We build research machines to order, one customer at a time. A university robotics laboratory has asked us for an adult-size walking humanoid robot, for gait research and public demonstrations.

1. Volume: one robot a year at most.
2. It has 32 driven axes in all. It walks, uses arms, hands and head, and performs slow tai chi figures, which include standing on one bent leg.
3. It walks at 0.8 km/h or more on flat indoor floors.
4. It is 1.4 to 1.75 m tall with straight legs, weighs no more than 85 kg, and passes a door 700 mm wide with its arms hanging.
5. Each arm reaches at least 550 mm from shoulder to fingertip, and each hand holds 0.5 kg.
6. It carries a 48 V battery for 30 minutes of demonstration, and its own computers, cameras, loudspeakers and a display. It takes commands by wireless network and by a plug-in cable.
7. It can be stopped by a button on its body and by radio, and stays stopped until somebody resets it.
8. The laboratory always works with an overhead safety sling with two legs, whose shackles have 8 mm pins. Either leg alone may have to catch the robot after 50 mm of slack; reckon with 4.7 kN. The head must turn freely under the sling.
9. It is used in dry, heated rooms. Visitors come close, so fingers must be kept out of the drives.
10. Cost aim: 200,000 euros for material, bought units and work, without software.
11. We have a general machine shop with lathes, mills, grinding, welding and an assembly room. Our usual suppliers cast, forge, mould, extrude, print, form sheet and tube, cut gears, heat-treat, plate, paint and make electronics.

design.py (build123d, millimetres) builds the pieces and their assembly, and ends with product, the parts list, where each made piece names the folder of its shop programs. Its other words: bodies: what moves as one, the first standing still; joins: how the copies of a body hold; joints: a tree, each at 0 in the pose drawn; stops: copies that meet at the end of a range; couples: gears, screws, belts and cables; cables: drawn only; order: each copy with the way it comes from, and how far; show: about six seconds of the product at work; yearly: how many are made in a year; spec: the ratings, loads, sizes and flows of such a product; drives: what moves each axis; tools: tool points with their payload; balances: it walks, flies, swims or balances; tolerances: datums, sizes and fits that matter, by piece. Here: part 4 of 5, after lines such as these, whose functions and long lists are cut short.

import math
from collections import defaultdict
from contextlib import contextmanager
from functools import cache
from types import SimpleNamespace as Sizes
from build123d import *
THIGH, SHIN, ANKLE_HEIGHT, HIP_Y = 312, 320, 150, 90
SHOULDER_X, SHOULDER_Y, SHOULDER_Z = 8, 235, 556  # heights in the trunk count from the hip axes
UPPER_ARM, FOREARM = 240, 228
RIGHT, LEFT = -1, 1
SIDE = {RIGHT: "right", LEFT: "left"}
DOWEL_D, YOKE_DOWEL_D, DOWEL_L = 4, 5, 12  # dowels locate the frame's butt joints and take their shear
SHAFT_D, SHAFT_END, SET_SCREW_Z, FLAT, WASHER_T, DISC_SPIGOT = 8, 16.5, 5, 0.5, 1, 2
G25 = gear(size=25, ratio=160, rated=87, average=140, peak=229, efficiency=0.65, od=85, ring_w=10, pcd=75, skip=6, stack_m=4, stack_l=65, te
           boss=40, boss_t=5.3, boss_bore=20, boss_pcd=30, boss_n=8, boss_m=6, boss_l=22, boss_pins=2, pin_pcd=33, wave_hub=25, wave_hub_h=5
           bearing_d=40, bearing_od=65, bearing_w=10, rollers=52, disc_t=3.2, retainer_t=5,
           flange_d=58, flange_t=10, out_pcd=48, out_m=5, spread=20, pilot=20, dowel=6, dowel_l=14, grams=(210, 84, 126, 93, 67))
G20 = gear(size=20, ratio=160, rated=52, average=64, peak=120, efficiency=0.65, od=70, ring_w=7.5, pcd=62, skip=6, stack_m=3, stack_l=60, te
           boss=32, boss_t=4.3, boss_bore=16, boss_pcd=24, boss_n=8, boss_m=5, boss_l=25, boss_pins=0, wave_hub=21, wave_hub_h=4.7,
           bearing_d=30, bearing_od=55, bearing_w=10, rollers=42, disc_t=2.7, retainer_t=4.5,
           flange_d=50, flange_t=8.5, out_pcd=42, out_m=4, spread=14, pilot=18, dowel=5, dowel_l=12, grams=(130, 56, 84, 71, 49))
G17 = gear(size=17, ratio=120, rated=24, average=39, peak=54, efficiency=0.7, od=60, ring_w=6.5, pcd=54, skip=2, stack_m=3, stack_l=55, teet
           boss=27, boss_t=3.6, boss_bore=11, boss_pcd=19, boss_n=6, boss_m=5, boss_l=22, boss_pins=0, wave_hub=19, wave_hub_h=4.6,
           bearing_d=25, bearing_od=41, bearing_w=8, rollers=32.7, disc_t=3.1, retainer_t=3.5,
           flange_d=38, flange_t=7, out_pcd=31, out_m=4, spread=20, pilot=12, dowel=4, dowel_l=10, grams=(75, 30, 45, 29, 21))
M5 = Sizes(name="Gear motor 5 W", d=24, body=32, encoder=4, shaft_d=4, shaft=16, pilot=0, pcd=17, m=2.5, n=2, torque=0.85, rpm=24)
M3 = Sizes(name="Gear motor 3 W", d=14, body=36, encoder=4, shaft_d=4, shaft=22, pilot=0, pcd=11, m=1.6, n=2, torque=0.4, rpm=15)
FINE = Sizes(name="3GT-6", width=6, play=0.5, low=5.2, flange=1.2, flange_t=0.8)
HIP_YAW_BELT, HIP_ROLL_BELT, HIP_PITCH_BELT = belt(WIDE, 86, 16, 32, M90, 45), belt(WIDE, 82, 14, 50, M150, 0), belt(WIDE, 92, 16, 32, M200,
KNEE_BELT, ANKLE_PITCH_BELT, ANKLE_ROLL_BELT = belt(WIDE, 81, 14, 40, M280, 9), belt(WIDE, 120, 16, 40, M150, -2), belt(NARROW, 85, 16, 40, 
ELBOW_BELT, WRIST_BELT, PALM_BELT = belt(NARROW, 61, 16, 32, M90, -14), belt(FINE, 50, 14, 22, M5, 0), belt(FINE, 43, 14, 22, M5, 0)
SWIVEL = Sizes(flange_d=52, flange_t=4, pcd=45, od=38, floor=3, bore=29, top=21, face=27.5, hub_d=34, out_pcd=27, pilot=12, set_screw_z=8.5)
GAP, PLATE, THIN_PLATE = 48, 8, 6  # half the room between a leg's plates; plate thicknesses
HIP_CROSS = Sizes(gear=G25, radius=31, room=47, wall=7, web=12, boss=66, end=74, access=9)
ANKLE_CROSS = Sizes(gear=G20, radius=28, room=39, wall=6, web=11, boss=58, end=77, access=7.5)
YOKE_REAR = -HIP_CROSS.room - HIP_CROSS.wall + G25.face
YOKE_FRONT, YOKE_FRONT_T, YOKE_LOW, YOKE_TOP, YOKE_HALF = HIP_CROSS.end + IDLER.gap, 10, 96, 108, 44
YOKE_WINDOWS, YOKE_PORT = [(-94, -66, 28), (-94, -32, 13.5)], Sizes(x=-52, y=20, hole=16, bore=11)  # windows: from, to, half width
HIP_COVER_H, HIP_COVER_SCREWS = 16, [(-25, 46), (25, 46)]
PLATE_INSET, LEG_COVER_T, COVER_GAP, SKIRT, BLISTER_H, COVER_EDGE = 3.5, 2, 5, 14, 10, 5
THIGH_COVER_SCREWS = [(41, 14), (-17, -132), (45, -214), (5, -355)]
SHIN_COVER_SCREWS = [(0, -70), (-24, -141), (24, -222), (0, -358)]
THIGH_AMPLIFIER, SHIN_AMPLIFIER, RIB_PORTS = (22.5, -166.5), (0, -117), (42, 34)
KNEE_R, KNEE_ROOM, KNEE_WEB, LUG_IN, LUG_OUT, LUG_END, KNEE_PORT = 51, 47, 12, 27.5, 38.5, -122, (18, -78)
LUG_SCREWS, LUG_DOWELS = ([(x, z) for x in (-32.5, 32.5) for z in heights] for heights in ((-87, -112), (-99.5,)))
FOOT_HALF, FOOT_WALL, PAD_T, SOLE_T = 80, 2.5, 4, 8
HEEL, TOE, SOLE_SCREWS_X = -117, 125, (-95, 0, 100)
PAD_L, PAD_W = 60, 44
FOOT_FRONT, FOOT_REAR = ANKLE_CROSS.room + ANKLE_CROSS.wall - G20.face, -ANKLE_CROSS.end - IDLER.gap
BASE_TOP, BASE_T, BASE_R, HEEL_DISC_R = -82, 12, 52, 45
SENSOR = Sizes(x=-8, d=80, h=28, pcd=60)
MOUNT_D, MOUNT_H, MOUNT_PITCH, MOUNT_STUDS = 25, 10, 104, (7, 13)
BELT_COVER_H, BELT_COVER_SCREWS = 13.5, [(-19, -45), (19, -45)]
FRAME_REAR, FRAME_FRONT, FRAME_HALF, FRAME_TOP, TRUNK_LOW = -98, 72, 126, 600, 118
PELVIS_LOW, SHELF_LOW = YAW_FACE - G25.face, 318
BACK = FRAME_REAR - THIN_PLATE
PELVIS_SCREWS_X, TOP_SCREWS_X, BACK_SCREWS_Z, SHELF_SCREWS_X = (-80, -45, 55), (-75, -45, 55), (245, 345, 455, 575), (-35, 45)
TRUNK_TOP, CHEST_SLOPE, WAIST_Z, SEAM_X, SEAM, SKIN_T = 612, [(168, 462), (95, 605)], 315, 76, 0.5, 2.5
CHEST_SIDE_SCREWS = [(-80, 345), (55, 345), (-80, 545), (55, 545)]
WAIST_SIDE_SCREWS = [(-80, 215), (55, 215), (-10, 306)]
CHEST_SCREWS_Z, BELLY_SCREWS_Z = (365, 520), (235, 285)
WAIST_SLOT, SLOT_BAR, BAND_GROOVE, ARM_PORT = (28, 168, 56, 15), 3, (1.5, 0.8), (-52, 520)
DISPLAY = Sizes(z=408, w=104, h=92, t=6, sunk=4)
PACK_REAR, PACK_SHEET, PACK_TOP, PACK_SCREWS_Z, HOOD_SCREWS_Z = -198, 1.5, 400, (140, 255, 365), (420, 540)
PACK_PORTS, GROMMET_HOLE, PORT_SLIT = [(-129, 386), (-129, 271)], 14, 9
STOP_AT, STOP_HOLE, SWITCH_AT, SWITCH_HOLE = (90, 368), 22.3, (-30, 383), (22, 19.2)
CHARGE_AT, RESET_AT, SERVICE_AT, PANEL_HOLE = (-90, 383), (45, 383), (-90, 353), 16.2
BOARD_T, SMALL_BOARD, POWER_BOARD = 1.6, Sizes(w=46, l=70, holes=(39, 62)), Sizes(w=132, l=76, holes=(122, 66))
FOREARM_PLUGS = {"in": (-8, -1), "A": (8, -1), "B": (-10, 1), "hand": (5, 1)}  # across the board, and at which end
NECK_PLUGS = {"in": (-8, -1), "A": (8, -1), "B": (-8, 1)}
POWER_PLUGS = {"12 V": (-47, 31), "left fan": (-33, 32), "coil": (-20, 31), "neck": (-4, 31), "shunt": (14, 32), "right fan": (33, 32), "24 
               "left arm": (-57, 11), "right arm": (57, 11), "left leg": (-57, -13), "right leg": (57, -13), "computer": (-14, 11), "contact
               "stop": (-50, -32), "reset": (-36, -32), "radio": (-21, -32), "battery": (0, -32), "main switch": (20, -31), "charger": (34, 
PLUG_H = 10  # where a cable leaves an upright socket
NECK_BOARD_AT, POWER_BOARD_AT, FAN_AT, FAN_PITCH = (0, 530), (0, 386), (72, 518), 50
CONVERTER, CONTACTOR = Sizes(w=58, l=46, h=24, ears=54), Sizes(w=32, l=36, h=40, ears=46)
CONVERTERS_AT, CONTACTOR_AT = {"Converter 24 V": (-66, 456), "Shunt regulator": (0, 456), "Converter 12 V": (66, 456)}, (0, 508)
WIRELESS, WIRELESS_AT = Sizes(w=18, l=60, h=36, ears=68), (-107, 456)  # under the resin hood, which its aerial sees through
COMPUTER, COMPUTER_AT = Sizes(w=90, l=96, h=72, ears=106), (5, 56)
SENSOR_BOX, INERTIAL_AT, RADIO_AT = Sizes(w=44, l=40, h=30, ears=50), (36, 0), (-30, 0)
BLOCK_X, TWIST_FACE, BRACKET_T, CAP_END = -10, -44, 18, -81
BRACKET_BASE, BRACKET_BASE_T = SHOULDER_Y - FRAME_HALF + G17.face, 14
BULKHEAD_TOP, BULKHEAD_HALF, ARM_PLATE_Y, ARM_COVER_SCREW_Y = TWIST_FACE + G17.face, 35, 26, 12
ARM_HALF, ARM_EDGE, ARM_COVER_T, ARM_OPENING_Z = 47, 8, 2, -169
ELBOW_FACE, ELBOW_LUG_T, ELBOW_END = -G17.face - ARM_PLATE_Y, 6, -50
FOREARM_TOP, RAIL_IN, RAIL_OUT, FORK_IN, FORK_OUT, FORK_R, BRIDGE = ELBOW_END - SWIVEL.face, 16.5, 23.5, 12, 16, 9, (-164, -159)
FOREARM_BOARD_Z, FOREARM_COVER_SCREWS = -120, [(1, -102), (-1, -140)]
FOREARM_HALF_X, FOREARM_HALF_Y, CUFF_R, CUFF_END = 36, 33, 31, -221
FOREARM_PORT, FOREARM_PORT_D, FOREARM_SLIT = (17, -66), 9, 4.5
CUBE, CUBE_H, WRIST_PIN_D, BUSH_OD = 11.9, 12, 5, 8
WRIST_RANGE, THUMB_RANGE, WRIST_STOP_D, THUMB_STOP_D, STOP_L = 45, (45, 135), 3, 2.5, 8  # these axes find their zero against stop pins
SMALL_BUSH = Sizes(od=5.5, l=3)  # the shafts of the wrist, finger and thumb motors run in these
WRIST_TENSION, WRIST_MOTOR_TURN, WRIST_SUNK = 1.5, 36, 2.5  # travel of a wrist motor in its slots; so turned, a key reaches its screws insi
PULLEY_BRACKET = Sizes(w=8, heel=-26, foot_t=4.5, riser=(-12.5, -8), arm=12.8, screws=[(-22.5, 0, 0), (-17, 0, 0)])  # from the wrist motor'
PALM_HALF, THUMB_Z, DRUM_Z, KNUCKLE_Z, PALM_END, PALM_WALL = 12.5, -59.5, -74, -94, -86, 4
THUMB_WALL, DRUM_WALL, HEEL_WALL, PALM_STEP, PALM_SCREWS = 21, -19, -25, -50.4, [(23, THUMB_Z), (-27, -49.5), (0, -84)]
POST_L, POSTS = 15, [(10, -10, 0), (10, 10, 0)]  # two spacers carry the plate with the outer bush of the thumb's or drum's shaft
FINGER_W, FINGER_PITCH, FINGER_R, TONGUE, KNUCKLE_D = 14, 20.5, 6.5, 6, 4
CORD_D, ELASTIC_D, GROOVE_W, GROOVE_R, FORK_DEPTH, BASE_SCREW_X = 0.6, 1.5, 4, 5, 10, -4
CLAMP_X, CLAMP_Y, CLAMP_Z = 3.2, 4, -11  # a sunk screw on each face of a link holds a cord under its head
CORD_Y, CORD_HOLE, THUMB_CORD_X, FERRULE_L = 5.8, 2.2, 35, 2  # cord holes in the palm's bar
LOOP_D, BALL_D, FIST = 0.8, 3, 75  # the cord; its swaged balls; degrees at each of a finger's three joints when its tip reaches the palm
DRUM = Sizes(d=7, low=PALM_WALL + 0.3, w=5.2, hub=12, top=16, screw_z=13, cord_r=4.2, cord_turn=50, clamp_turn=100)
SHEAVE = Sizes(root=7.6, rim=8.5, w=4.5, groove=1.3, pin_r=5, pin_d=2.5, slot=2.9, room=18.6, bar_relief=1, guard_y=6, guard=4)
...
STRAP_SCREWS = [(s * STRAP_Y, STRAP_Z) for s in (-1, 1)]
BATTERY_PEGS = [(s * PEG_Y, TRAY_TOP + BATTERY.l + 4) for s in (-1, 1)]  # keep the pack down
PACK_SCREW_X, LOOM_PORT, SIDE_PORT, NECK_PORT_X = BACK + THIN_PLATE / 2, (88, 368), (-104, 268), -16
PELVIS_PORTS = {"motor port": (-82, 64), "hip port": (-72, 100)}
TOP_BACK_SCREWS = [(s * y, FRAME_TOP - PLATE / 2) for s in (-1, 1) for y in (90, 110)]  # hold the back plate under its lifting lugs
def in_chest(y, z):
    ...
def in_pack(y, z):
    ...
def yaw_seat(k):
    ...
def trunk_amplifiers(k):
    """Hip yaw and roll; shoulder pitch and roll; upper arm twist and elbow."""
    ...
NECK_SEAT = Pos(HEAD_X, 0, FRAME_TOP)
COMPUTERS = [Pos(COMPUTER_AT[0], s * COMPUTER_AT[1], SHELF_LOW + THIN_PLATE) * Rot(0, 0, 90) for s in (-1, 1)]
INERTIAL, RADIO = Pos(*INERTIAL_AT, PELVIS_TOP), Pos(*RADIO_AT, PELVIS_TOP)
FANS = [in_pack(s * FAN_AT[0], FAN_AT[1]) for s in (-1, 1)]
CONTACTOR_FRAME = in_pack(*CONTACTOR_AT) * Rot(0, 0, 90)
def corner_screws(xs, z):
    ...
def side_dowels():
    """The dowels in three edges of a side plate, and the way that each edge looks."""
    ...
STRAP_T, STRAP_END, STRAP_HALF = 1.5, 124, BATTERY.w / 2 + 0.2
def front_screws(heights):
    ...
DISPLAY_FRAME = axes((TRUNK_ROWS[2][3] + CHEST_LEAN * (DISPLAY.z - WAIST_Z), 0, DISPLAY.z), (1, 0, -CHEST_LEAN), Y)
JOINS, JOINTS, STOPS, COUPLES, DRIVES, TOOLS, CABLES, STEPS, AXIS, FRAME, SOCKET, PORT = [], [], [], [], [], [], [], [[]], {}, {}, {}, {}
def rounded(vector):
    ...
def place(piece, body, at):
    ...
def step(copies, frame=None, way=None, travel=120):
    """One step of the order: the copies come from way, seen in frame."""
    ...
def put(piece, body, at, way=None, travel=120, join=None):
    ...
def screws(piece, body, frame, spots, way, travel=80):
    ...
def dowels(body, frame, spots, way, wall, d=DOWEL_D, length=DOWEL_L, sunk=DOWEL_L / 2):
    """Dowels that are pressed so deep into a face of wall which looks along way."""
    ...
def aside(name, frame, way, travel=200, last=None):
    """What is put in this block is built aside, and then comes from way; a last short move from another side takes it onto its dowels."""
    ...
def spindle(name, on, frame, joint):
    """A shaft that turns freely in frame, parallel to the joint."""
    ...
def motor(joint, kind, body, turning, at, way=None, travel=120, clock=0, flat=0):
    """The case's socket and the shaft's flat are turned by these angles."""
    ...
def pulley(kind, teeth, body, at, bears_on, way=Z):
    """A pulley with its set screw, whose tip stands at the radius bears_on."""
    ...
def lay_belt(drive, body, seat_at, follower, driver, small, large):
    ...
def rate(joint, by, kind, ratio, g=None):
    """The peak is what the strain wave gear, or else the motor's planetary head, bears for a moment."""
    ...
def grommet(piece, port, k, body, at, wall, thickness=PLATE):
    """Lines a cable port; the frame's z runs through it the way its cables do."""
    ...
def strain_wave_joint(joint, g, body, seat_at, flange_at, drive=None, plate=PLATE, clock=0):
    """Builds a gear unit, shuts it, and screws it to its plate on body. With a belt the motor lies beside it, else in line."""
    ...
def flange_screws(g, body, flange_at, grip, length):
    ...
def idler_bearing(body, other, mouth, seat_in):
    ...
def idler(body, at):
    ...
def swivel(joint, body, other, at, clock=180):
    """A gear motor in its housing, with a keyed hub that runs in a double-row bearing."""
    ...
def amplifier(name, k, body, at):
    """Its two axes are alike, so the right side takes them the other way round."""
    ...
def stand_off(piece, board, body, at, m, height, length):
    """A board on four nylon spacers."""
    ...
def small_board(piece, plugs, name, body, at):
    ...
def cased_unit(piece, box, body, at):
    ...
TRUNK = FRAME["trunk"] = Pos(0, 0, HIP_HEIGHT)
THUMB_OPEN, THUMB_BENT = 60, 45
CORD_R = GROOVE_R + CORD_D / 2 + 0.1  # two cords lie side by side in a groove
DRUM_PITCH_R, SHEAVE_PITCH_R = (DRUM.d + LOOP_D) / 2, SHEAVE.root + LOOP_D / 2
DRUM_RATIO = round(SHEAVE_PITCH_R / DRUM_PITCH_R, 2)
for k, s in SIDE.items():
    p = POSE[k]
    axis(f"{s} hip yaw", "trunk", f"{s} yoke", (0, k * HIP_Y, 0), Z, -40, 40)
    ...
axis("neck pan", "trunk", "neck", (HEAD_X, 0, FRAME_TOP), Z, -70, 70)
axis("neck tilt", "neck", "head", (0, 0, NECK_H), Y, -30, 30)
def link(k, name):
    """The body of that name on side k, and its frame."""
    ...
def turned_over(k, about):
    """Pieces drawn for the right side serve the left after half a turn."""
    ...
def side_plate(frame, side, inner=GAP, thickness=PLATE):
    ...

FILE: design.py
# ---------------------------------------------------------------- trunk
def build_frame():
    pelvis = put("Pelvis", "trunk", TRUNK)
    for k in SIDE:
        for piece, (port, (x, y)) in zip(("Bundle grommet", "Loom grip"), PELVIS_PORTS.items()):
            grommet(piece, port, k, "trunk", TRUNK * axes((x, k * y, PELVIS_TOP), -Z, X), pelvis)
        with aside(SIDE[k] + " side", TRUNK, Z, 120):
            at = side_plate(TRUNK, k, FRAME_HALF - PLATE)
            side = put("Side plate", "trunk", at)
            for spots, way in side_dowels():
                dowels("trunk", at, spots, way, side)
            grommet("Bundle grommet", "arm port", k, "trunk", TRUNK * axes(on_y([ARM_PORT], k * (FRAME_HALF - PLATE))[0], Y * k, X), side)
    screws("Screw M5x18", "trunk", TRUNK, corner_screws(PELVIS_SCREWS_X, PELVIS_LOW), -Z)
    for k in SIDE:
        yoke, frame = link(k, "yoke")
        strain_wave_joint(f"{SIDE[k]} hip yaw", G25, "trunk", TRUNK * yaw_seat(k), frame * YAW_FLANGE, HIP_YAW_BELT, clock=-90 * k)
        with aside(SIDE[k] + " yoke top", frame, -Z, 120):
            top = put("Yoke top", yoke, frame)
            grommet("Yoke grommet", "yoke port", k, yoke, frame * axes((YOKE_PORT.x, k * YOKE_PORT.y, YOKE_TOP), -Z, X), top, YOKE_TOP - YOKE_LOW)
            for x, way in ((YOKE_REAR, -X), (YOKE_FRONT, X)):
                dowels(yoke, frame, on_x(YOKE_DOWELS, x), way, top, YOKE_DOWEL_D)
        flange_screws(G25, yoke, frame * YAW_FLANGE, YAW_GRIP, 20)
    with aside("back", TRUNK, -X):
        put("Back plate", "trunk", TRUNK)
        put("Battery tray", "trunk", TRUNK, -X)
        screws("Button screw M4x14", "trunk", TRUNK, on_x(TRAY_SCREWS, FRAME_REAR), X)
        for k, s in SIDE.items():
            for name, at in zip(("hip", "shoulder", "arm"), trunk_amplifiers(k)):
                amplifier(f"{s} {name}", k, "trunk", TRUNK * at)
        small_board("Neck board", NECK_PLUGS, "neck", "trunk", TRUNK * in_chest(*NECK_BOARD_AT))
        stand_off("Power board", POWER_BOARD, "trunk", TRUNK * in_pack(*POWER_BOARD_AT), 3, 5, 12)
        for plug, spot in POWER_PLUGS.items():
            SOCKET["power " + plug] = "trunk", TRUNK * in_pack(*POWER_BOARD_AT) * Pos(*spot, 5 + BOARD_T + PLUG_H)
        cased_unit("Contactor", CONTACTOR, "trunk", TRUNK * CONTACTOR_FRAME)
        for piece, at in CONVERTERS_AT.items():
            cased_unit(piece, CONVERTER, "trunk", TRUNK * in_pack(*at))
        cased_unit("Wireless bridge", WIRELESS, "trunk", TRUNK * in_pack(*WIRELESS_AT))
        for at in FANS:
            SOCKET[put("Fan", "trunk", TRUNK * at, Z)] = "trunk", TRUNK * at * axes((0, -30, 12), -Y, X)
            screws("Screw M4x20", "trunk", TRUNK * at, grid(FAN_PITCH, FAN_PITCH, 15), Z)
    screws("Button screw M4x14", "trunk", TRUNK, on_x(BACK_SCREWS + PELVIS_BACK_SCREWS, BACK), -X)
    cased_unit("Inertial unit", SENSOR_BOX, "trunk", TRUNK * INERTIAL)
    cased_unit("Radio stop receiver", SENSOR_BOX, "trunk", TRUNK * RADIO)
    with aside("computers", TRUNK, X):
        put("Computer shelf", "trunk", TRUNK)
        for at in COMPUTERS:
            cased_unit("Computer", COMPUTER, "trunk", TRUNK * at)
    for k in SIDE:
        screws("Screw M3x16", "trunk", TRUNK, on_y(SHELF_SCREWS, k * FRAME_HALF), Y * k)
        strain_wave_joint(f"{SIDE[k]} shoulder pitch", G17, "trunk", TRUNK * axes((SHOULDER_X, k * FRAME_HALF, SHOULDER_Z), Y * -k, X),
                          link(k, "shoulder")[1] * turned_over(k, X) * PITCH_FLANGE, clock=180)
    top = put("Top plate", "trunk", TRUNK, Z)
    screws("Screw M5x18", "trunk", TRUNK, corner_screws(TOP_SCREWS_X, FRAME_TOP), Z)
    screws("Button screw M4x14", "trunk", TRUNK, on_x(TOP_BACK_SCREWS, BACK), -X)
    grommet("Bundle grommet", "neck port", LEFT, "trunk", TRUNK * Pos(NECK_PORT_X, 0, SIDE_TOP), top)
    swivel("neck pan", "trunk", "neck", TRUNK * NECK_SEAT)


def close_trunk():
    at = TRUNK * Pos(BACK, 0, TRAY_TOP)
    SOCKET[put("Battery", "trunk", at, -X)] = "trunk", at * BATTERY_SOCKET * Pos(0, 0, -4)
    step([place("Spacer M4x15", "trunk", TRUNK * in_pack(*at)) for at in BATTERY_PEGS], TRUNK, -X)
    screws("Screw M4x20", "trunk", TRUNK, on_x(BATTERY_PEGS, BACK - 15), -X)
    put("Battery strap", "trunk", TRUNK, -X)
    screws("Button screw M4x6", "trunk", TRUNK, on_x(STRAP_SCREWS, BACK - STRAP_T), -X, 120)
    with aside("backpack", TRUNK, -X):
        case = put("Backpack case", "trunk", TRUNK)
        stop = TRUNK * axes((PACK_REAR, *STOP_AT), -X)
        SOCKET[put("Stop button", "trunk", stop, Z)] = "trunk", stop * axes((0, 0, -40), -Z)
        put("Stop button nut", "trunk", stop * Pos(0, 0, -PACK_SHEET - 6), -Z)
        switch, socket = TRUNK * axes((PACK_REAR, *SWITCH_AT), -X, Z), TRUNK * axes((PACK_REAR + PACK_SHEET, *CHARGE_AT), -X, Y)
        SOCKET[put("Main switch", "trunk", switch, Z, 30, (case, "snap"))] = "trunk", switch * axes((0, 0, -17), -Z, X)
        SOCKET[put("Charge socket", "trunk", socket, -Z, 30)] = "trunk", socket * axes((0, 0, -12), -Z, X)
        put("Charge socket nut", "trunk", socket * Pos(0, 0, PACK_SHEET), Z, 30)
        reset = TRUNK * axes((PACK_REAR, *RESET_AT), -X, Y)
        SOCKET[put("Reset button", "trunk", reset, Z, 40)] = "trunk", reset * axes((0, 0, -24), -Z, X)
        put("Reset button nut", "trunk", reset * Pos(0, 0, -PACK_SHEET - 2), -Z, 30)
        service = TRUNK * axes((PACK_REAR, *SERVICE_AT), -X, Y)
        SOCKET[put("Service socket", "trunk", service, Z, 40)] = "trunk", service * axes((0, 0, -19), -Z, X)
        put("Service socket nut", "trunk", service * Pos(0, 0, -PACK_SHEET - 3), -Z, 30)
        for x, z in PACK_PORTS:
            put("Grommet", "trunk", TRUNK * axes((x, -FRAME_HALF, z), -Y), Z, 30, (case, "snap"))
    put("Backpack hood", "trunk", TRUNK, -X)
    for k, s in SIDE.items():
        screws("Button screw M3x8", "trunk", TRUNK, [(PACK_SCREW_X, k * (FRAME_HALF + PACK_SHEET), z) for z in PACK_SCREWS_Z], Y * k)
        screws("Button screw M3x8", "trunk", TRUNK, [(PACK_SCREW_X, k * (FRAME_HALF + SKIN_T), z) for z in HOOD_SCREWS_Z], Y * k)
        for piece, spots in ((f"Waist {s} cover", WAIST_SIDE_SCREWS), (f"Chest {s} cover", CHEST_SIDE_SCREWS)):
            put(piece, "trunk", TRUNK, Y * k, 220)
            screws("Screw M3x10", "trunk", TRUNK, on_y(spots, k * (FRAME_HALF + 4)), Y * k)
    put("Belly cover", "trunk", TRUNK, X)
    chest = put("Chest cover", "trunk", TRUNK, X)
    screws("Screw M3x10", "trunk", TRUNK * Pos(4, 0, 0), front_screws(BELLY_SCREWS_Z + CHEST_SCREWS_Z), X, 120)
    at = TRUNK * DISPLAY_FRAME * Pos(0, 0, -DISPLAY.sunk)
    SOCKET[put("Display", "trunk", at, Z, 40, (chest, "glue"))] = "trunk", at * axes((0, 28, -DISPLAY.t), -Z)


# ---------------------------------------------------------------- legs
def fit_cross(name, c, body, at, roll_body, pitch_body):
    f = cross_frames(c)
    with aside(body + " cross", at * f.roll, -Z, 60):
        copy = put(name, body, at)
        idler_bearing(body, roll_body, at * f.roll_idler, copy)
        idler_bearing(body, pitch_body, at * f.pitch_idler, copy)
    flange_screws(c.gear, body, at * f.roll, c.wall, 16 if c is HIP_CROSS else 14)


def rib_screws(body, frame, ribs, side):
    spots = [spot for at, heights in ribs for spot in rib_spots(at, heights, side * (GAP + PLATE))]
    screws("Button screw M4x16", body, frame, spots, Y * side, 40)


def fit_leg_cover(piece, body, frame, spots, side):
    face = GAP + PLATE + COVER_GAP + LEG_COVER_T
    step([place("Spacer M3x5", body, frame * axes(spot, Y * side)) for spot in on_y(spots, side * (GAP + PLATE))], frame, Y * side, 30)
    put(piece, body, frame * axes((0, side * (face - SKIRT), 0), Y * side, X * -side), Z, 50)
    screws("Button screw M3x14", body, frame, on_y(spots, side * face), Y * side, 40)


def build_foot(k, cross_at):
    s, (foot, at), ankle = SIDE[k], link(k, "foot"), link(k, "ankle")[0]
    sole = put("Sole", foot, at)
    for x in (HEEL + PAD_L / 2 + 1, TOE - PAD_L / 2 - 1):
        for y in (-1, 1):
            put("Sole pad", foot, at * Pos(x, y * (SOLE_HALF - PAD_W / 2 - 1), -ANKLE_HEIGHT), -Z, 20, (sole, "glue"))
    step([place("Rubber mount", foot, at * AT_SENSOR * Pos(*spot)) for spot in grid(MOUNT_PITCH, MOUNT_PITCH, SOLE_TOP)], at, Z, 30)
    sensor = at * AT_SENSOR * Pos(0, 0, SENSOR_LOW)
    with aside(s + " force sensor", at, Z, 60):
        put("Force sensor", foot, sensor)
        SOCKET[s + " force sensor"] = foot, sensor * Pos(0, 0, SENSOR.h - 4)
        put("Sensor flange", foot, sensor, -Z, 30)
        screws("Screw M6x14", foot, sensor, ring(SENSOR.pcd, 4, -THIN_PLATE), -Z, 40)
    screws("Nut M6", foot, sensor, grid(MOUNT_PITCH, MOUNT_PITCH), Z, 40)
    with aside(s + " foot base", at, Z, 40):
        base = put("Foot base", foot, at)
        dowels(foot, at, on_x(FRONT_DOWELS, FOOT_FRONT), X, base)
        dowels(foot, at, on_x(REAR_DOWELS, FOOT_REAR), -X, base)
    screws("Screw M6x20", foot, at * AT_SENSOR, ring(SENSOR.pcd, 4, BASE_TOP, 45), Z, 40)
    with aside(s + " ankle roll unit", at, X, 260):
        put("Front upright", foot, at)
        strain_wave_joint(f"{s} ankle roll", G20, foot, at * ANKLE_ROLL_SEAT, cross_at * cross_frames(ANKLE_CROSS).roll, ANKLE_ROLL_BELT, THIN_PLATE, 180)
        put("Ankle belt cover", foot, at, X, 30)
        screws("Screw M3x10", foot, at, on_x(BELT_COVER_SCREWS, FOOT_FRONT + THIN_PLATE + 4), X, 30)
        fit_cross("Ankle cross", ANKLE_CROSS, ankle, cross_at, foot, link(k, "shin")[0])
    screws("Button screw M6x18", foot, at, on_x(FRONT_SCREWS, FOOT_FRONT + THIN_PLATE), X, 40)
    put("Rear upright", foot, at, -X, 60)
    screws("Button screw M6x20", foot, at, on_x(REAR_SCREWS, FOOT_REAR - PLATE), -X, 40)
    idler(foot, at * ANKLE_ROLL_IDLER)
    for side, name in SIDE.items():
        put(f"Foot {name} shell", foot, at, Y * side, 170)
        screws("Button screw M3x8", foot, at, on_y(SOLE_SCREWS, side * FOOT_HALF), Y * side, 30)


def build_shin(k):
    s, (shin, at), (ankle, ankle_at) = SIDE[k], link(k, "shin"), link(k, "ankle")
    cross_at = ankle_at * Rot(0, 180, 0) * turned_over(k, X)
    pitch = cross_at * cross_frames(ANKLE_CROSS).pitch
    build_foot(k, cross_at)
    with aside(s + " shin side", at, Y * k):
        put("Shin outer plate", shin, side_plate(at, k))
        strain_wave_joint(f"{s} ankle pitch", G20, shin, at * pitch_seat(-SHIN, ANKLE_PITCH_BELT, 1, k, k * GAP), pitch, ANKLE_PITCH_BELT, clock=180)
        for piece, (frame, _) in zip(("Rear rib", "Shin front rib"), SHIN_RIB_FRAMES):
            put(piece, shin, at * frame, Y * -k)
        rib_screws(shin, at, SHIN_RIB_FRAMES, k)
        with aside(s + " knee block", at, Y * -k, 120):
            block = put(f"{s.capitalize()} knee block", shin, at)
            grommet("Knee grip", "shin port", k, shin, at * axes((-LUG_OUT, k * KNEE_PORT[0], KNEE_PORT[1]), X), block, LUG_OUT - LUG_IN)
            idler_bearing(shin, link(k, "thigh")[0], at * knee_frames(k).idler, block)
            for side in SIDE:
                dowels(shin, at, on_y(LUG_DOWELS, side * GAP), Y * side, block)
        screws("Button screw M5x18", shin, at, on_y(LUG_SCREWS, k * (GAP + PLATE)), Y * k, 40)
    flange_screws(G20, ankle, pitch, ANKLE_CROSS.web, 18)
    with aside(s + " shin inner side", at, Y * -k):
        put("Shin inner plate", shin, side_plate(at, -k))
        amplifier(shin, k, shin, at * axes((SHIN_AMPLIFIER[0], -k * GAP, SHIN_AMPLIFIER[1]), Y * k, X * -k))
    rib_screws(shin, at, SHIN_RIB_FRAMES, -k)
    screws("Button screw M5x18", shin, at, on_y(LUG_SCREWS, -k * (GAP + PLATE)), Y * -k, 40)
    idler(shin, at * axes((0, -k * (GAP + PLATE), -SHIN), Y * -k, Z))
    for side, name in ((k, "outer"), (-k, "inner")):
        fit_leg_cover(f"{s.capitalize()} shin {name} cover", shin, at, SHIN_COVER_SCREWS, side)


def build_leg(k):
    s, (yoke, yoke_at), (hip, hip_at), (thigh, at), (shin, shin_at) = SIDE[k], link(k, "yoke"), link(k, "hip"), link(k, "thigh"), link(k, "shin")
    cross_at, f = hip_at * turned_over(k, X), cross_frames(HIP_CROSS)
    knee = shin_at * knee_frames(k).pitch
    with aside(s + " leg", yoke_at, Y * k, 500, last=-X * (DOWEL_L / 2 + 1)):
        put("Yoke rear", yoke, yoke_at)
        strain_wave_joint(f"{s} hip roll", G25, yoke, yoke_at * HIP_ROLL_SEAT, cross_at * f.roll, HIP_ROLL_BELT)
        fit_cross("Hip cross", HIP_CROSS, hip, cross_at, yoke, thigh)
        with aside(s + " thigh side", at, Y * k):
            put("Thigh outer plate", thigh, side_plate(at, k))
            strain_wave_joint(f"{s} hip pitch", G25, thigh, at * pitch_seat(0, HIP_PITCH_BELT, -1, k, k * GAP), cross_at * f.pitch, HIP_PITCH_BELT, clock=-45 * k)
            strain_wave_joint(f"{s} knee", G25, thigh, at * pitch_seat(-THIGH, KNEE_BELT, 1, k, k * GAP), knee, KNEE_BELT)
            amplifier(thigh, k, thigh, at * axes((THIGH_AMPLIFIER[0], k * GAP, THIGH_AMPLIFIER[1]), Y * -k, X * k))
            rear, (y, z) = at * THIGH_RIBS[0][0], (size / 2 for size in RIB_PORTS)
            wall = put("Rear rib", thigh, rear, Y * -k)
            for port, up in (("thigh port", 1), ("knee port", -1)):
                grommet("Loom grip", port, k, thigh, rear * axes((-up * PLATE / 2, -k * y, up * z), X * up), wall)
            with aside(s + " thigh front", at, Y * -k, 120):
                front = put("Thigh front rib", thigh, at * THIGH_RIBS[1][0])
                for side in SIDE:
                    dowels(thigh, at, on_y(THIGH_DOWELS, side * GAP), Y * side, front)
            rib_screws(thigh, at, THIGH_RIBS, k)
        flange_screws(G25, hip, cross_at * f.pitch, HIP_CROSS.web, 20)
        with aside(s + " lower leg", at, Y * -k, 260):
            build_shin(k)
        flange_screws(G25, shin, knee, KNEE_WEB, 20)
        put("Thigh inner plate", thigh, side_plate(at, -k), Y * -k)
        rib_screws(thigh, at, THIGH_RIBS, -k)
        for z in (0, -THIGH):
            idler(thigh, at * axes((0, -k * (GAP + PLATE), z), Y * -k, Z))
        for side, name in ((k, "outer"), (-k, "inner")):
            fit_leg_cover(f"{s.capitalize()} thigh {name} cover", thigh, at, THIGH_COVER_SCREWS, side)
    screws("Screw M6x20", yoke, yoke_at, on_x(YOKE_SCREWS, YOKE_REAR - PLATE), -X, 120)
    put("Hip belt cover", yoke, yoke_at, -X, 30)
    screws("Screw M3x10", yoke, yoke_at, on_x(HIP_COVER_SCREWS, YOKE_REAR - PLATE - 4), -X, 30)
    put("Yoke front", yoke, yoke_at, X)
    screws("Button screw M6x22", yoke, yoke_at, on_x(YOKE_SCREWS, YOKE_FRONT + YOKE_FRONT_T), X)
    idler(yoke, yoke_at * HIP_ROLL_IDLER)


# ---------------------------------------------------------------- arms and hands
def small_motor(joint, kind, body, turning, at, way, travel=80, flat=90, lead=90):
    by = motor(joint, kind, body, turning, at, way, travel, flat=flat)
    SOCKET[joint] = body, at * Rot(0, 0, lead) * motor_socket(kind)
    piece, wall = ("Button screw M2.5x6", WRIST_SUNK) if kind is M5 else ("Screw M1.6x4", SUNK)
    screws(piece, body, at, motor_spots(kind, wall), Z, 30)
    return by


def shaft_plate(name, body, at):
    """Closes the thumb's or the drum's shaft in; it centres on the shaft before its screws are tightened."""
    face, plate = at * Pos(0, 0, PALM_WALL), at * Pos(0, 0, PALM_WALL + POST_L)
    step([place(f"Spacer M2.5x{POST_L}", body, face * Pos(*spot)) for spot in POSTS], at, Z, 30)
    with aside(name + " shaft plate", at, Z, 30):
        put("Small bush", body, plate, Z, 20, (put("Shaft plate", body, plate), "press"))
    screws("Screw M2.5x22", body, plate * Pos(0, 0, SMALL_BUSH.l), POSTS, Z, 30)


def wrist_axis(joint, body, cross, cube, stop, seat_at, drive, by, rotor):
    """Pins a fork to the wrist's cross, and lays the belt from the fork's motor to the wrist shaft. Motor and pulley bracket are drawn back together, and then tightened."""
    flat, at = seat_at * Rot(0, 0, 180), seat_at * Pos(drive.span, 0, 0)
    put("Wrist shaft", cross, flat, Z, 40, (cube, "press"))
    put(f"Dowel {WRIST_PIN_D}x12", cross, seat_at * Pos(0, 0, -FORK_IN - FORK_OUT), -Z, 40, (cube, "press"))
    small = pulley(FINE, drive.small, rotor, at * Rot(0, 0, 90), M5.shaft_d / 2 - FLAT)
    large = pulley(FINE, drive.large, cross, flat, WRIST_PIN_D / 2 - FLAT)
    lay_belt(drive, body, seat_at, rotor, joint, small, large)
    with aside(joint + " pulley bracket", at, Z, 30):
        put("Small bush", body, at * Pos(0, 0, PULLEY_BRACKET.arm), Z, 20, (put("Pulley bracket", body, at), "press"))
    screws("Button screw M2.5x8", body, at * Pos(0, 0, PALM_WALL + PULLEY_BRACKET.foot_t), PULLEY_BRACKET.screws, Z, 30)
    rate(joint, by, M5, drive.large / drive.small)
    STOPS.extend({"joint": joint, "at": end, "between": [cube, stop]} for end in AXIS[joint]["range"])


def fit_fork(body, seat_at, fork):
    """Presses in the two bushes and the stop pin, which it gives."""
    for z, way in ((0, Z), (-FORK_IN - FORK_OUT, -Z)):
        put("Wrist bush", body, seat_at * Pos(0, 0, z), way, 20, (fork, "press"))
    return dowels(body, wrist_stop(seat_at), ORIGIN, Z, fork, WRIST_STOP_D, STOP_L, STOP_L)[0]


def cord_screws(body, at, *faces):
    """A cord is drawn taut under such a screw's head with the finger straight, and can be taken up again."""
    for s in faces:
        screws("Screw M2x3", body, at, [(CLAMP_X, s * CLAMP_Y, CLAMP_Z)], Y * s, 20)


def finger_joint(piece, joint, fork, driver, ratio, *faces):
    body = AXIS[joint]["moves"]
    copy = put(piece, body, FRAME[body], -Z, 40)
    put("Dowel 3x14", AXIS[joint]["on"], FRAME[body] * axes((-FINGER_W / 2, 0, 0), X), -Z, 20, (fork, "press"))
    cord_screws(body, FRAME[body], *faces)
    COUPLES.append({"follows": joint, "drive": driver, "ratio": ratio, "cable": True})  # past 43 degrees the cord lifts off the joint, which ends 6 degrees short of its driver
    return copy


def fit_sheave(k, finger):
    """Pins the sheave to the little finger, with the loop's middle ball in its rim."""
    body, root = link(k, "knuckles")
    at = root * Pos(SHEAVE_X, 0, 0) * Rot(k * FIST / 2, 0, 0) * axes((0, 0, 0), X * k, Z)
    dowels(body, root, [(SHEAVE_X - SHEAVE.w / 2, 0, -SHEAVE.pin_r)], X, finger, SHEAVE.pin_d, STOP_L, STOP_L - SHEAVE.w)
    with aside(SIDE[k] + " sheave", at, Z * k, 20):
        sheave = put("Finger sheave", body, at)
        put("Cord ball", body, at * axes((-SHEAVE.root, 0, 0), Y, -X), X, 10)
    return sheave

def build_hand(k):
    s, (hand, at), (knuckles, knuckle_at), (thumb, thumb_at) = SIDE[k], link(k, "hand"), link(k, "knuckles"), link(k, "thumb base")
    palm = put("Palm", hand, at)
    stop = fit_fork(hand, at * PALM_SEAT, palm)
    thumb_stop, = dowels(hand, at * THUMB_STOP, [(0, 0, PALM_WALL)], Z, palm, THUMB_STOP_D, STOP_L, PALM_WALL)
    finger_stop, = dowels(hand, at * FINGER_STOP, ORIGIN, Z, palm, SHEAVE.pin_d, 10, 2 * LUG_HALF)
    for seat_at in (THUMB_SEAT, DRUM_SEAT):
        put("Small bush", hand, at * seat_at * Pos(0, 0, PALM_WALL - SMALL_BUSH.l), Z, 20, (palm, "press"))
    seats = [(finger_x(f), k * CORD_Y, PALM_END + PALM_WALL) for f in FINGERS] + [(THUMB_CORD_X, k * CORD_Y, PALM_END - FERRULE_L)]
    step([place("Cord ferrule", hand, at * Pos(*spot)) for spot in seats], at, Y * k, 20)
    flexion = at * PALM_SEAT * Pos(PALM_BELT.span, 0, 0)
    rotor, winder = spindle(s + " wrist flexion motor", hand, flexion, s + " wrist flexion"), spindle(s + " finger motor", hand, at * DRUM_SEAT, s + " fingers")
    by = small_motor(s + " wrist flexion", M5, hand, rotor, flexion, Y, 40)
    rate(s + " fingers", small_motor(s + " fingers", M3, hand, winder, at * DRUM_SEAT, -Z, flat=k * DRUM.cord_turn), M3, DRUM_RATIO)
    rate(s + " thumb", small_motor(s + " thumb", M3, hand, thumb, at * THUMB_SEAT, -Z, flat=-90 - k * THUMB_OPEN, lead=-90), M3, 1)
    drum = at * DRUM_SEAT * Rot(0, 0, k * DRUM.cord_turn)
    put("Finger drum", winder, drum, Z, 30)
    screws("Set screw M3x4", winder, drum, [(M3.shaft_d / 2 - FLAT + 4, 0, DRUM.screw_z)], X, 10)
    for f in FINGERS:
        root = knuckle_at * Pos(finger_x(f), 0, 0)
        with aside(f"{s} {f} finger", at, -X if f == "little" else -Z, 40):
            first = put("Short phalanx" if f == "little" else "Proximal phalanx", knuckles, root)
            cord_screws(knuckles, root, k)
            if f == "little":
                sheave = fit_sheave(k, first)
            middle = finger_joint("Middle phalanx", f"{s} {f} middle joint", first, s + " fingers", 1, -k)
            finger_joint("Fingertip", f"{s} {f} tip joint", middle, f"{s} {f} middle joint", 1, *SIDE)
    COUPLES.append({"follows": winder, "drive": s + " fingers", "ratio": DRUM_RATIO, "cable": True})
    put("Knuckle shaft", knuckles, knuckle_at * axes((0, 0, 0), X, Y), Z, 90)
    screws("Set screw M3x4", knuckles, knuckle_at, [(finger_x(f) + BASE_SCREW_X, KNUCKLE_D / 2 - FLAT + 4, 0) for f in FINGERS], Y, 20)
    STOPS.extend({"joint": s + " fingers", "at": end, "between": [sheave, finger_stop]} for end in AXIS[s + " fingers"]["range"])
    put("Cord ball", winder, drum * Pos(*drum_spot(-k * DRUM.cord_turn, DRUM.top + BALL_D / 2 - 0.1)), Z, 10)
    screws("Screw M2x3", winder, drum, [drum_spot(k * DRUM.clamp_turn)], Z, 20)
    shaft_plate(s + " drum", hand, at * DRUM_SEAT)
    with aside(s + " thumb group", thumb_at, X, 30):
        first = put("Proximal phalanx", thumb, thumb_at)
        cord_screws(thumb, thumb_at, -k)
        finger_joint("Fingertip", s + " thumb tip joint", first, s + " thumb", -1, *SIDE)
    screws("Set screw M3x4", thumb, thumb_at, [(BASE_SCREW_X, M3.shaft_d / 2 - FLAT + 4, 0)], Y, 10)
    shaft_plate(s + " thumb", hand, at * THUMB_SEAT * Rot(0, 0, -90 * k))
    STOPS.append({"joint": s + " thumb", "at": AXIS[s + " thumb"]["range"][1], "between": [first, thumb_stop]})
    cube = put("Wrist cross", *link(k, "wrist"), Z, 40)
    wrist_axis(s + " wrist flexion", hand, link(k, "wrist")[0], cube, stop, at * PALM_SEAT, PALM_BELT, by, rotor)
    TOOLS.append({"on": palm, "at": rounded((at * Pos(0, -k * 30, KNUCKLE_Z)).position), "payload_kg": 0.5})
    return cube


def build_forearm(k):
    s, (fore, at), (elbow, elbow_at), (hand, hand_at) = SIDE[k], link(k, "forearm"), link(k, "elbow link"), link(k, "hand")
    frame = put("Forearm frame", fore, at)
    stop = fit_fork(fore, at * WRIST_SEAT, frame)
    deviation = at * WRIST_SEAT * Pos(WRIST_BELT.span, 0, 0)
    rotor = spindle(s + " wrist deviation motor", fore, deviation, s + " wrist deviation")
    by = small_motor(s + " wrist deviation", M5, fore, rotor, deviation, -Z)
    swivel(s + " forearm twist", fore, elbow, at * Pos(0, 0, FOREARM_TOP), -90)
    small_board("Forearm board", FOREARM_PLUGS, fore, fore, at * FOREARM_BOARD)
    with aside(s + " hand group", at, -Z, 60):
        cube = build_hand(k)
    wrist_axis(s + " wrist deviation", fore, link(k, "wrist")[0], cube, stop, at * WRIST_SEAT, WRIST_BELT, by, rotor)
    for piece, side in ((f"{s.capitalize()} hand back", k), (f"{s.capitalize()} palm cover", -k)):
        put(piece, hand, hand_at, Y * side, 80)
        screws("Screw M2x6", hand, hand_at, on_y(PALM_SCREWS, side * (PALM_HALF + 2)), Y * side, 30)
    for side, name in SIDE.items():
        with aside(f"{fore} {name} half", at, Y * side, 60):
            cover = put(f"Forearm {name} cover", fore, at)
            if side == LEFT:
                grommet("Forearm grip", "forearm port", k, fore, at * axes((-FOREARM_HALF_X, *FOREARM_PORT), X), cover, ARM_COVER_T)
        for front, z in FOREARM_COVER_SCREWS:
            screws("Screw M3x10", fore, at, [(front * (RAIL_OUT + 4), side * 8, z)], X * front, 30)
    bracket = elbow_at * turned_over(k, Z)
    put("Elbow bracket", elbow, bracket, Z)
    screws("Screw M3x12", elbow, bracket * FOREARM_HUB, ring(SWIVEL.out_pcd, 4, -THIN_PLATE, 45), -Z)


def build_arm(k):
    s, (shoulder, bracket), (barrel_body, block), (arm, at), (elbow, elbow_at) = SIDE[k], link(k, "shoulder"), link(k, "barrel"), link(k, "upper arm"), link(k, "elbow link")
    bracket, elbow_flange = bracket * turned_over(k, X), elbow_at * turned_over(k, Z) * ELBOW_FLANGE
    put("Shoulder bracket", shoulder, bracket, -Y)
    flange_screws(G17, shoulder, bracket * PITCH_FLANGE, BRACKET_BASE_T, 20)
    with aside(s + " arm", block, -X, 600):
        bulkhead = put("Arm bulkhead", arm, at * turned_over(k, Z))
        dowels(arm, at, on_y(ARM_PLATE_DOWELS, k * ARM_PLATE_Y), Y * k, bulkhead)
        strain_wave_joint(s + " upper arm twist", G17, arm, at * TWIST_SEAT, block * TWIST_FLANGE, clock=90 + 90 * k)
        with aside(s + " elbow unit", at, Y * k):
            put("Arm plate", arm, side_plate(at, k, ARM_PLATE_Y, THIN_PLATE))
            strain_wave_joint(s + " elbow", G17, arm, at * pitch_seat(-UPPER_ARM, ELBOW_BELT, 1, k, k * ARM_PLATE_Y), elbow_flange, ELBOW_BELT, THIN_PLATE)
        screws("Screw M4x16", arm, at, on_y(ARM_PLATE_SCREWS, k * (ARM_PLATE_Y + THIN_PLATE)), Y * k, 40)
        with aside(s + " forearm group", at, Y * -k):
            build_forearm(k)
        flange_screws(G17, elbow, elbow_flange, ELBOW_LUG_T, 12)
        for side, name in SIDE.items():
            put(f"Arm {name} cover", arm, at, Y * side, 100)
            for front in (-1, 1):
                screws("Screw M3x10", arm, at, [(front * (BULKHEAD_HALF + 4), side * ARM_COVER_SCREW_Y, BULKHEAD_MIDDLE)], X * front, 30)
        put("Shoulder block", barrel_body, block, Z)
        flange_screws(G17, barrel_body, block * TWIST_FLANGE, BLOCK_GRIP, 12)
        strain_wave_joint(s + " shoulder roll", G17, barrel_body, block * ROLL_SEAT, bracket * ROLL_FLANGE, clock=-90)
        cap = block * axes((BLOCK_X - PLATE, 0, 0), -X, -Y)
        put("Shoulder cap", barrel_body, cap, Z)
        screws("Screw M3x10", barrel_body, cap, [(y, 0, 4) for y, _ in CAP_SCREWS], Z)
    flange_screws(G17, shoulder, bracket * ROLL_FLANGE, BRACKET_BASE_T, 20)


def build_head():
    neck, head = FRAME["neck"], FRAME["head"]
    put("Neck bracket", "neck", neck, Z)
    screws("Screw M3x12", "neck", neck * PAN_HUB, ring(SWIVEL.out_pcd, 4, -THIN_PLATE, 45), -Z)
    swivel("neck tilt", "neck", "head", neck * TILT_SEAT)
    plates = {k: side_plate(head, k, TILT_FACE, HEAD_PLATE_T) for k in SIDE}
    with aside("camera unit", head, X):
        bar = put("Camera bar", "head", head)
        for at in CAMERAS:
            put("Camera lead grommet", "head", head * at * Pos(0, 0, -PLATE), Z, 20, (bar, "glue"))
            cased_unit("Camera", CAMERA, "head", head * at)
    for k in SIDE:
        plate = put("Head plate", "head", plates[k], Y * k)
        put("Ear lead grommet", "head", head * axes((0, k * TILT_FACE, EAR_LEAD_Z), Y * k), Z, 20, (plate, "glue"))
        screws("Button screw M4x12", "head", head, on_y(CAMERA_BAR_SCREWS, k * (TILT_FACE + HEAD_PLATE_T)), Y * k)
    screws("Screw M3x10", "head", head * axes((0, -TILT_FACE, 0), -Y, X), ring(SWIVEL.out_pcd, 4, HEAD_PLATE_T, 45), Z)
    shells = []
    for k, s in SIDE.items():
        shells.append(put(f"Head {s} shell", "head", head, Y * k))
        at = head * axes((0, k * HEAD_HALF, 0), Y * k, Z)
        ear = put("Ear", "head", at, Z)
        screws("Screw M3x14", "head", at, ring(EAR_PCD, 3, SKIN_T), Z)
        rim = at * Pos(0, 0, EAR_HALF - HEAD_HALF - 2)
        SOCKET[put("Loudspeaker", "head", rim, Z, 40, (ear, "glue"))] = "head", rim * axes((0, 0, -17), -Z)
    put("Visor", "head", head, X, 60, (shells[0], "glue"))


build_frame()
for k in SIDE:
    build_leg(k)
close_trunk()
for k in SIDE:
    build_arm(k)
build_head()


# Corners of each cable's way, link by link, and its place in each port; in trunk, legs and upper arms y points outward.
# The loops between ports are long enough for the joints' whole ranges. The foot's leads run along the shin's inner plate, clear of the ankle's swing.
WAYS = {
    "battery": [("trunk", (-158, -52, 360), (-174, -39, 371), (-183, -18, 369), (-178, 0, 363), (-162, 9, 357))],
    "thermistors": [("trunk", (-148, -63, 351), (-139, -55, 357))],
    "reset": [("trunk", (-139, 39, 360), (-159, 44, 374))],
    "right leg feed": [("trunk", (-141, 65, 376), (-149, 85, 383), (-135, 117, 389), (-125, 139, 377), (-129, 153, 364), (-159, 168, 341), (-171, 167, 314), (-161, 157, 286), (-145, 143, 274), (-120, 120, 270), (-99, 109, 269), (-58, 99, 272), (-30, 73, 283), (-35, 45, 291))],
    "left leg feed": [("trunk", (-145, 66, 369), (-153, 85, 367), (-145, 103, 367), (-126, 110, 367), (-92, 94, 361), (-79, 90, 349), (-65, 93, 322), (-41, 87, 297), (-31, 66, 288), (-39, 42, 289))],
    "right leg loom": [("trunk", (-11, 56, 260), (-28, 109, 258)),
                       ("hip port", (0, 0)),
                       ("yoke port", (0, -1)),
                       ("yoke", (-60, 33, 64), (-88, 62, 42), (-104, 74, 2)),
                       ("thigh", (-114, 54, -62), (-117, -3, -119), (-68, -22, -154)),
                       ("thigh port", (0, 0)),
                       ("thigh", (9, -17, -147), (20, -5, -140))],
    "left leg loom": [("trunk", (-12, 56, 260), (-29, 109, 258)),
                      ("hip port", (0, 0)),
                      ("yoke port", (0, -1)),
                      ("yoke", (-60, 33, 64), (-88, 60, 42), (-106, 68, 0)),
                      ("thigh", (-118, 60, -26), (-112, 22, -100), (-66, -16, -146)),
                      ("thigh port", (0, 0)),
                      ("thigh", (9, -17, -147), (20, -5, -140))],
    "right knee loom": [("thigh", (20, -4, -194), (9, -17, -187)),
                        ("knee port", (0, 0)),
                        ("thigh", (-59, -20, -181), (-103, -14, -185), (-135, -1, -211), (-137, 11, -253), (-114, 17, -291)),
                        ("shin port", (0, 0)),
                        ("shin", (-12, 14, -80), (-3, 4, -83))],
    "left knee loom": [("thigh", (20, -4, -194), (9, -17, -187)),
                       ("knee port", (0, 0)),
                       ("thigh", (-58, -22, -175), (-102, -16, -169), (-136, 0, -188), (-136, 16, -229), (-111, 19, -265)),
                       ("shin port", (0, 0)),
                       ("shin", (-12, 14, -80), (-3, 4, -83))],
    "arm feed": [("trunk", (-141, 68, 394), (-143, 87, 387), (-126, 100, 379), (-95, 96, 378), (-65, 87, 388), (-44, 78, 401), (-22, 57, 433), (-33, 37, 457))],
    "arm link": [("trunk", (-31, 37, 409), (-13, 61, 434), (-32, 83, 459))],
    "forearm loom": [("trunk", (-33, 88, 419), (-24, 85, 462), (-47, 83, 515)),
                     ("arm port", (-2.1, -2.1)),
                     ("trunk", (-59, 156, 517), (-75, 185, 479), (-59, 177, 413), (-22, 168, 416), (-28, 186, 503)),
                     ("upper arm", (-30, -30, -70), (-35, -35, -109), (-36, -38, -150), (-35, -36, -195), (-30, -32, -239), (-21, -28, -269), (-2, -18, -303)),
                     ("forearm", (-67, 15, -45)),
                     ("forearm port", (0, 0)),
                     ("forearm", (-15, 22, -71))],
    "force sensor": [("shin", (12, 15, -160), (19, 20, -191), (4, 6, -214), (-10, -22, -228), (-18, -43, -252), (-32, -44, -285)),
                     ("foot", (-35, -43, -2), (-23, -31, -40), (-13, -8, -67))],
    "fan": [("trunk", (-138, 25, 422), (-148, 19, 455), (-132, 26, 481), (-121, 40, 482))],
    "hip roll": [("trunk", (-24, 43, 268), (-34, 75, 249)), ("motor port", (2.5, 0)), ("trunk", (-82, 76, 158)), ("yoke", (-56, 0, 122))],
    "hip yaw": [("trunk", (-31, 65, 263), (-52, 107, 251)), ("motor port", (-2.5, 0)), ("trunk", (-94, 59, 138))],
    "hip pitch": [("thigh", (38, -7, -162), (35, -25, -149), (28, -34, -136))],
    "knee": [("thigh", (6, -2, -167), (6, -22, -171), (13, -36, -185))],
    "ankle roll": [("shin", (16, 17, -124), (22, 39, -157), (14, 36, -198), (-3, 18, -213), (-14, -18, -215), (-22, -42, -246), (-42, -43, -291)),
                   ("foot", (-44, -43, -5), (-11, -37, -41), (34, -11, -45))],
    "ankle pitch": [("shin", (8, 15, -140), (18, -6, -171), (22, -28, -192), (34, -45, -239), (2, -35, -247))],
    "shoulder pitch": [("trunk", (-34, 26, 458), (-32, 36, 486), (-36, 56, 540))],
    "shoulder roll": [("trunk", (-40, 52, 438), (-30, 66, 462), (-46, 84, 500)),
                      ("arm port", (-2.1, 2.1)),
                      ("trunk", (-55, 158, 512), (-57, 174, 494), (-61, 184, 428), (-76, 222, 420)),
                      ("barrel", (-69, 0, -85))],
    "upper arm twist": [("trunk", (-34, 93, 459), (-38, 92, 503)),
                        ("arm port", (2.1, 2.1)),
                        ("trunk", (-51, 156, 511), (-60, 172, 481), (-54, 175, 419), (-11, 175, 418), (0, 181, 516)),
                        ("upper arm", (-28, -25, -49), (-17, -41, -107), (-14, -42, -121), (-5, -38, -149))],
    "elbow": [("trunk", (-30, 95, 440), (-38, 88, 477), (-44, 95, 514)),
              ("arm port", (2.1, -2.1)),
              ("trunk", (-54, 156, 521), (-65, 177, 489), (-55, 182, 413), (-24, 181, 414), (-17, 184, 494)),
              ("upper arm", (-29, -35, -70), (-29, -39, -115), (-26, -39, -137))],
    "forearm twist": [("forearm", (15, 23, -69), (28, 12, -64), (31, -10, -84), (23, -23, -109), (5, -27, -143))],
    "wrist deviation": [("forearm", (-19, 22, -171), (-17, 22, -177))],
    "wrist flexion": [("forearm", (6, 23, -164), (22, 26, -174), (21, 22, -193), (7, 22, -206)), ("hand", (-12, 17, 0), (-14, 14, -17), (-16, 14, -27), (-20, 15, -35))],
    "thumb": [("forearm", (7, 23, -161), (24, 23, -173), (26, 19, -189), (14, 20, -207)), ("hand", (7, 22, 8), (4, 13, -25), (-2, 14, -38))],
    "fingers": [("forearm", (13, 22, -162), (28, 20, -171), (27, 12, -189), (20, 18, -210)), ("hand", (12, 14, 1), (9, 13, -29), (9, 14, -48), (15, 13, -68))],
    "contactor": [("trunk", (-150, -2, 394), (-173, -3, 424), (-176, -3, 468), (-163, -1, 494))],
    "coil": [("trunk", (-139, 17, 424), (-162, 11, 464), (-163, 3, 502))],
    "24 V": [("trunk", (-147, -47, 418), (-162, -54, 435), (-153, -64, 453))],
    "12 V": [("trunk", (-147, 47, 418), (-162, 54, 435), (-153, 64, 453))],
    "shunt": [("trunk", (-147, -17, 421), (-158, -13, 437), (-151, -6, 453))],
    "main switch": [("trunk", (-138, -22, 359), (-164, -29, 375))],
    "charge socket": [("trunk", (-138, -41, 359), (-153, -66, 371), (-168, -84, 377))],
    "stop": [("trunk", (-134, 58, 354), (-143, 84, 359))],
    "radio": [("trunk", (-144, 31, 352), (-150, 64, 351), (-124, 88, 354), (-94, 83, 355), (-72, 60, 346), (-58, 23, 316), (-39, 2, 269))],
    "computer": [("trunk", (-152, 23, 396), (-170, 50, 388), (-155, 78, 376), (-121, 89, 369), (-98, 93, 370), (-72, 99, 380), (-39, 102, 423), (-8, 92, 422))],
    "computer link": [("trunk", (5, 16, 424), (5, -14, 424))],
    "inertial unit": [("trunk", (24, 54, 423), (69, 45, 406), (75, 28, 325), (46, 7, 262))],
    "display": [("trunk", (20, -30, 423), (80, -12, 441))],
    "wireless": [("trunk", (-158, -107, 445), (-162, -106, 400), (-140, -101, 368), (-98, -100, 366), (-62, -101, 367), (-48, -97, 402), (-29, -99, 433), (-6, -80, 420))],
    "service": [("trunk", (-150, -91, 355), (-124, -91, 357), (-98, -91, 357), (-64, -104, 360), (-46, -110, 390), (-30, -102, 422), (-6, -91, 419))],
    "neck feed": [("trunk", (-140, -4, 416), (-154, -34, 408), (-148, -70, 390), (-122, -87, 370), (-93, -83, 365), (-68, -55, 372), (-57, -17, 391), (-52, 1, 419), (-59, 5, 461), (-87, -6, 484))],
    "neck pan": [("trunk", (-79, 8, 478), (-49, 6, 486), (-14, 2, 517))],
    "neck tilt": [("trunk", (-80, -9, 581), (-35, -4, 568)),
                  ("neck port", (-3, 0)),
                  ("neck", (-44, 7, 36), (-38, 16, 70), (-31, 18, 108), (-37, 24, 142), (-56, 42, 141), (-49, 49, 115))],
    "right camera": [("trunk", (3, -54, 430), (-8, -15, 520)),
                     ("neck port", (2.6, -1.7)),
                     ("head", (-38, -3, -73), (-49, -4, -45), (-65, -6, -8), (-48, -9, 10), (-27, -9, -4), (-10, -6, -26), (16, -9, -26), (35, -28, 2))],
    "left camera": [("trunk", (3, -47, 430), (-6, -8, 520)),
                    ("neck port", (2.6, 1.7)),
                    ("head", (-38, 3, -73), (-49, 4, -45), (-66, 3, -8), (-49, 2, 11), (-26, 4, -8), (-10, 13, -20), (12, 25, -15))],
    "right loudspeaker": [("trunk", (1, -62, 430), (-12, -20, 520)),
                          ("neck port", (-0.6, -3)),
                          ("head", (-40, -7, -72), (-54, -12, -42), (-64, -19, -14), (-53, -30, -4), (-34, -38, -15), (-11, -45, -24), (0, -58, -22), (0, -73, -20), (0, -77, -17))],
    "left loudspeaker": [("trunk", (1, -40, 430), (-12, -2, 520)),
                         ("neck port", (-0.6, 3)),
                         ("head", (-42, 5, -71), (-53, 5, -44), (-70, 10, -13), (-63, 26, -2), (-38, 37, -17), (-8, 44, -23), (0, 59, -22), (0, 73, -20), (0, 77, -17))],
}
LOOM, MOTOR_LEAD, THIN, PAIR = "light grey PVC", "grey PVC", "black PVC", "red PVC"


def cable(way, d, finish, start, end, k=LEFT, beside=0):
    """From one socket to another; (socket, x) is a contact x along a wide socket."""
    ends = []
    for socket, x in (e if isinstance(e, tuple) else (e, 0) for e in (start, end)):
        body, frame = SOCKET[socket]
        ends.append((body, (frame * Pos(x + 2 * beside, 0, 0)).position, heading(frame, Z)))
    stations = ends[:1]
    for name, *corners in WAYS[way]:
        if (name, k) in PORT:
            (body, frame, wall), (x, y) = PORT[name, k], corners[0]
            stations += [(body, spot, heading(frame, Z)) for spot in points(frame, [(x + beside, k * y + beside, z) for z in (0, wall)])]
            continue
        body, frame = (name, FRAME[name]) if name in FRAME else link(k, name)
        out = 1 if name in ("forearm", "hand") else k
        stations += [(body, spot) for spot in points(frame, [(x + beside, out * (y + beside), z) for x, y, z in corners])]
    lay(d, finish, stations + [(*ends[1][:2], -ends[1][2])])


def two_leads(way, start, end, k=LEFT):
    for finish, beside in ((PAIR, 0.6), (THIN, -0.6)):
        cable(way, 1.2, finish, start, end, k, beside)


def lay(d, finish, stations):
    """Stations are (body, point, direction); where the direction is left out, it runs on smoothly."""
    legs = [(b[1] - a[1]).normalized() for a, b in zip(stations, stations[1:])]
    smooth = [(a + b).normalized() for a, b in zip(legs[:1] + legs, legs + legs[-1:])]
    CABLES.append({"d": d, "finish": finish, "through": [[body, rounded(spot), rounded(given[0] if given else way)] for (body, spot, *given), way in zip(stations, smooth)]})


def cord_point(part, x, side, y, z, lean=0):
    """A station of a finger's cord on part (body, frame), heading down and so many degrees outward."""
    out, down = polar(1, 90 - lean)
    return part[0], (part[1] * Pos(x, side * y, z)).position, heading(part[1], Vector(0, side * out, -down))


def clamped(part, x, side, above=True):
    """Between a link's groove and the head of its cord screw, on the side of the root or of the tip."""
    way = 1 if above else -1
    head = part[0], (part[1] * Pos(CLAMP_X - 1.3, side * (CLAMP_Y + CORD_D), CLAMP_Z + 1.3 * way)).position
    return [cord_point(part, x, side, CORD_R, CLAMP_Z + 5 * way), head][::way]


def closing_cord(start, carrier, driven, length, x, back):
    """From its anchor over the back of the carrier's root, round the nose in its fork, and to the front of the driven link: the two turn alike."""
    slant = math.degrees(math.asin(2 * CORD_R / NOSE))
    out, up = polar(CORD_R, slant)
    lay(CORD_D, "stainless steel", [*start, cord_point(carrier, x, back, CORD_R, 0), cord_point(carrier, x, back, CORD_R, NOSE - length),
                                    cord_point(carrier, x, back, out, NOSE - length - up, -slant), cord_point(carrier, x, -back, out, up - length, slant),
                                    cord_point(driven, x, -back, CORD_R, 0), *clamped(driven, x, -back)])


def elastic(start, links, tip, back):
    """Lies on a finger's back, stretched to 1.6 times its free length; it straightens the outer joints as the knuckle opens, and keeps their cords taut."""
    y = CORD_R + (CORD_D + ELASTIC_D) / 2 - 0.1
    lay(ELASTIC_D, "black rubber", [*start, *(cord_point(part, 0, back, y, -1) for part in (*links, tip)), *clamped(tip, 0, back)])


def string_hand(k):
    hand, (knuckles, root), thumb = link(k, "hand"), link(k, "knuckles"), link(k, "thumb base")
    lane, bar = CORD_D - 0.1, PALM_END + PALM_WALL
    for f in FINGERS:
        base, middle, tip = (knuckles, root * Pos(finger_x(f), 0, 0)), link(k, f + " middle"), link(k, f + " tip")
        steel, rubber = ([cord_point(hand, finger_x(f), k, CORD_Y + off, z) for z in (bar + FERRULE_L, PALM_END)] for off in (-0.7, 0.3))
        closing_cord(steel, base, middle, SHORT_PROXIMAL if f == "little" else PROXIMAL, -lane, k)
        closing_cord(clamped(base, lane, k, above=False), middle, tip, MIDDLE, lane, k)
        elastic(rubber, (base, middle), tip, k)
    # The thumb's cord rises from the bar behind it, and passes over its root
    pivot = hand[0], hand[1] * Pos(THUMB_WALL + PALM_WALL + 0.5 + FINGER_W / 2, 0, THUMB_Z)
    rising = [cord_point(hand, THUMB_CORD_X, k, CORD_Y, z, 180) for z in (PALM_END - FERRULE_L, bar)]
    over = [cord_point(part, -lane, -k, *polar(CORD_R, a), a) for part, a in ((pivot, 180), (thumb, 45 + THUMB_OPEN / 2), (thumb, 35))]
    closing_cord(rising + over, thumb, link(k, "thumb tip"), PROXIMAL, -lane, -k)
    elastic(clamped(thumb, lane, -k, above=False), (), link(k, "thumb tip"), -k)


def string_loop(k):
    """From the ball behind the drum, down the palm's side, round the sheave, up the back, and round the drum to its clamp. Angles count from the top toward the palm."""
    (hand, at), (knuckles, root), winder = link(k, "hand"), link(k, "knuckles"), f"{SIDE[k]} finger motor"
    drum, shoulder, lane = at * Pos(DRUM_WALL, 0, DRUM_Z), DRUM.low + DRUM.w, SHEAVE_X - DRUM_WALL
    leaves = math.degrees(math.acos((SHEAVE_PITCH_R - DRUM_PITCH_R) / (DRUM_Z - KNUCKLE_Z)))

    def round_about(body, frame, x, radius, angle):
        return cord_point((body, frame), x, -k, *polar(radius, 90 - angle), 90 - angle)

    def in_hub(angle, z, way):
        y, up = polar(DRUM.cord_r, 90 - angle)
        return winder, (drum * Pos(-z, -k * y, up)).position, heading(drum, way)

    opening = 360 - 2 * DRUM.cord_turn
    lay(LOOP_D, "stainless steel", [
        in_hub(0, DRUM.top + BALL_D, X), in_hub(0, shoulder, X), round_about(winder, drum, lane - 0.8, DRUM_PITCH_R, 35), round_about(hand, drum, lane - 0.5, DRUM_PITCH_R, leaves),
        *(round_about(hand, root, SHEAVE_X, SHEAVE_PITCH_R, a) for a in (leaves, 125)), *(round_about(knuckles, root, SHEAVE_X, SHEAVE_PITCH_R, 180 + a) for a in (0, FIST / 2)),
        round_about(hand, root, SHEAVE_X, SHEAVE_PITCH_R, -leaves), *(round_about(hand, drum, lane + 0.5, DRUM_PITCH_R, a) for a in (-leaves, -30, 20, 70)),
        *(round_about(winder, drum, lane + 0.5, DRUM_PITCH_R, a) for a in (120, 170, 220)), in_hub(opening, shoulder, -X), in_hub(opening, DRUM.top, -X),
        in_hub(opening - 25, DRUM.top + LOOP_D / 2, X)[:2]])
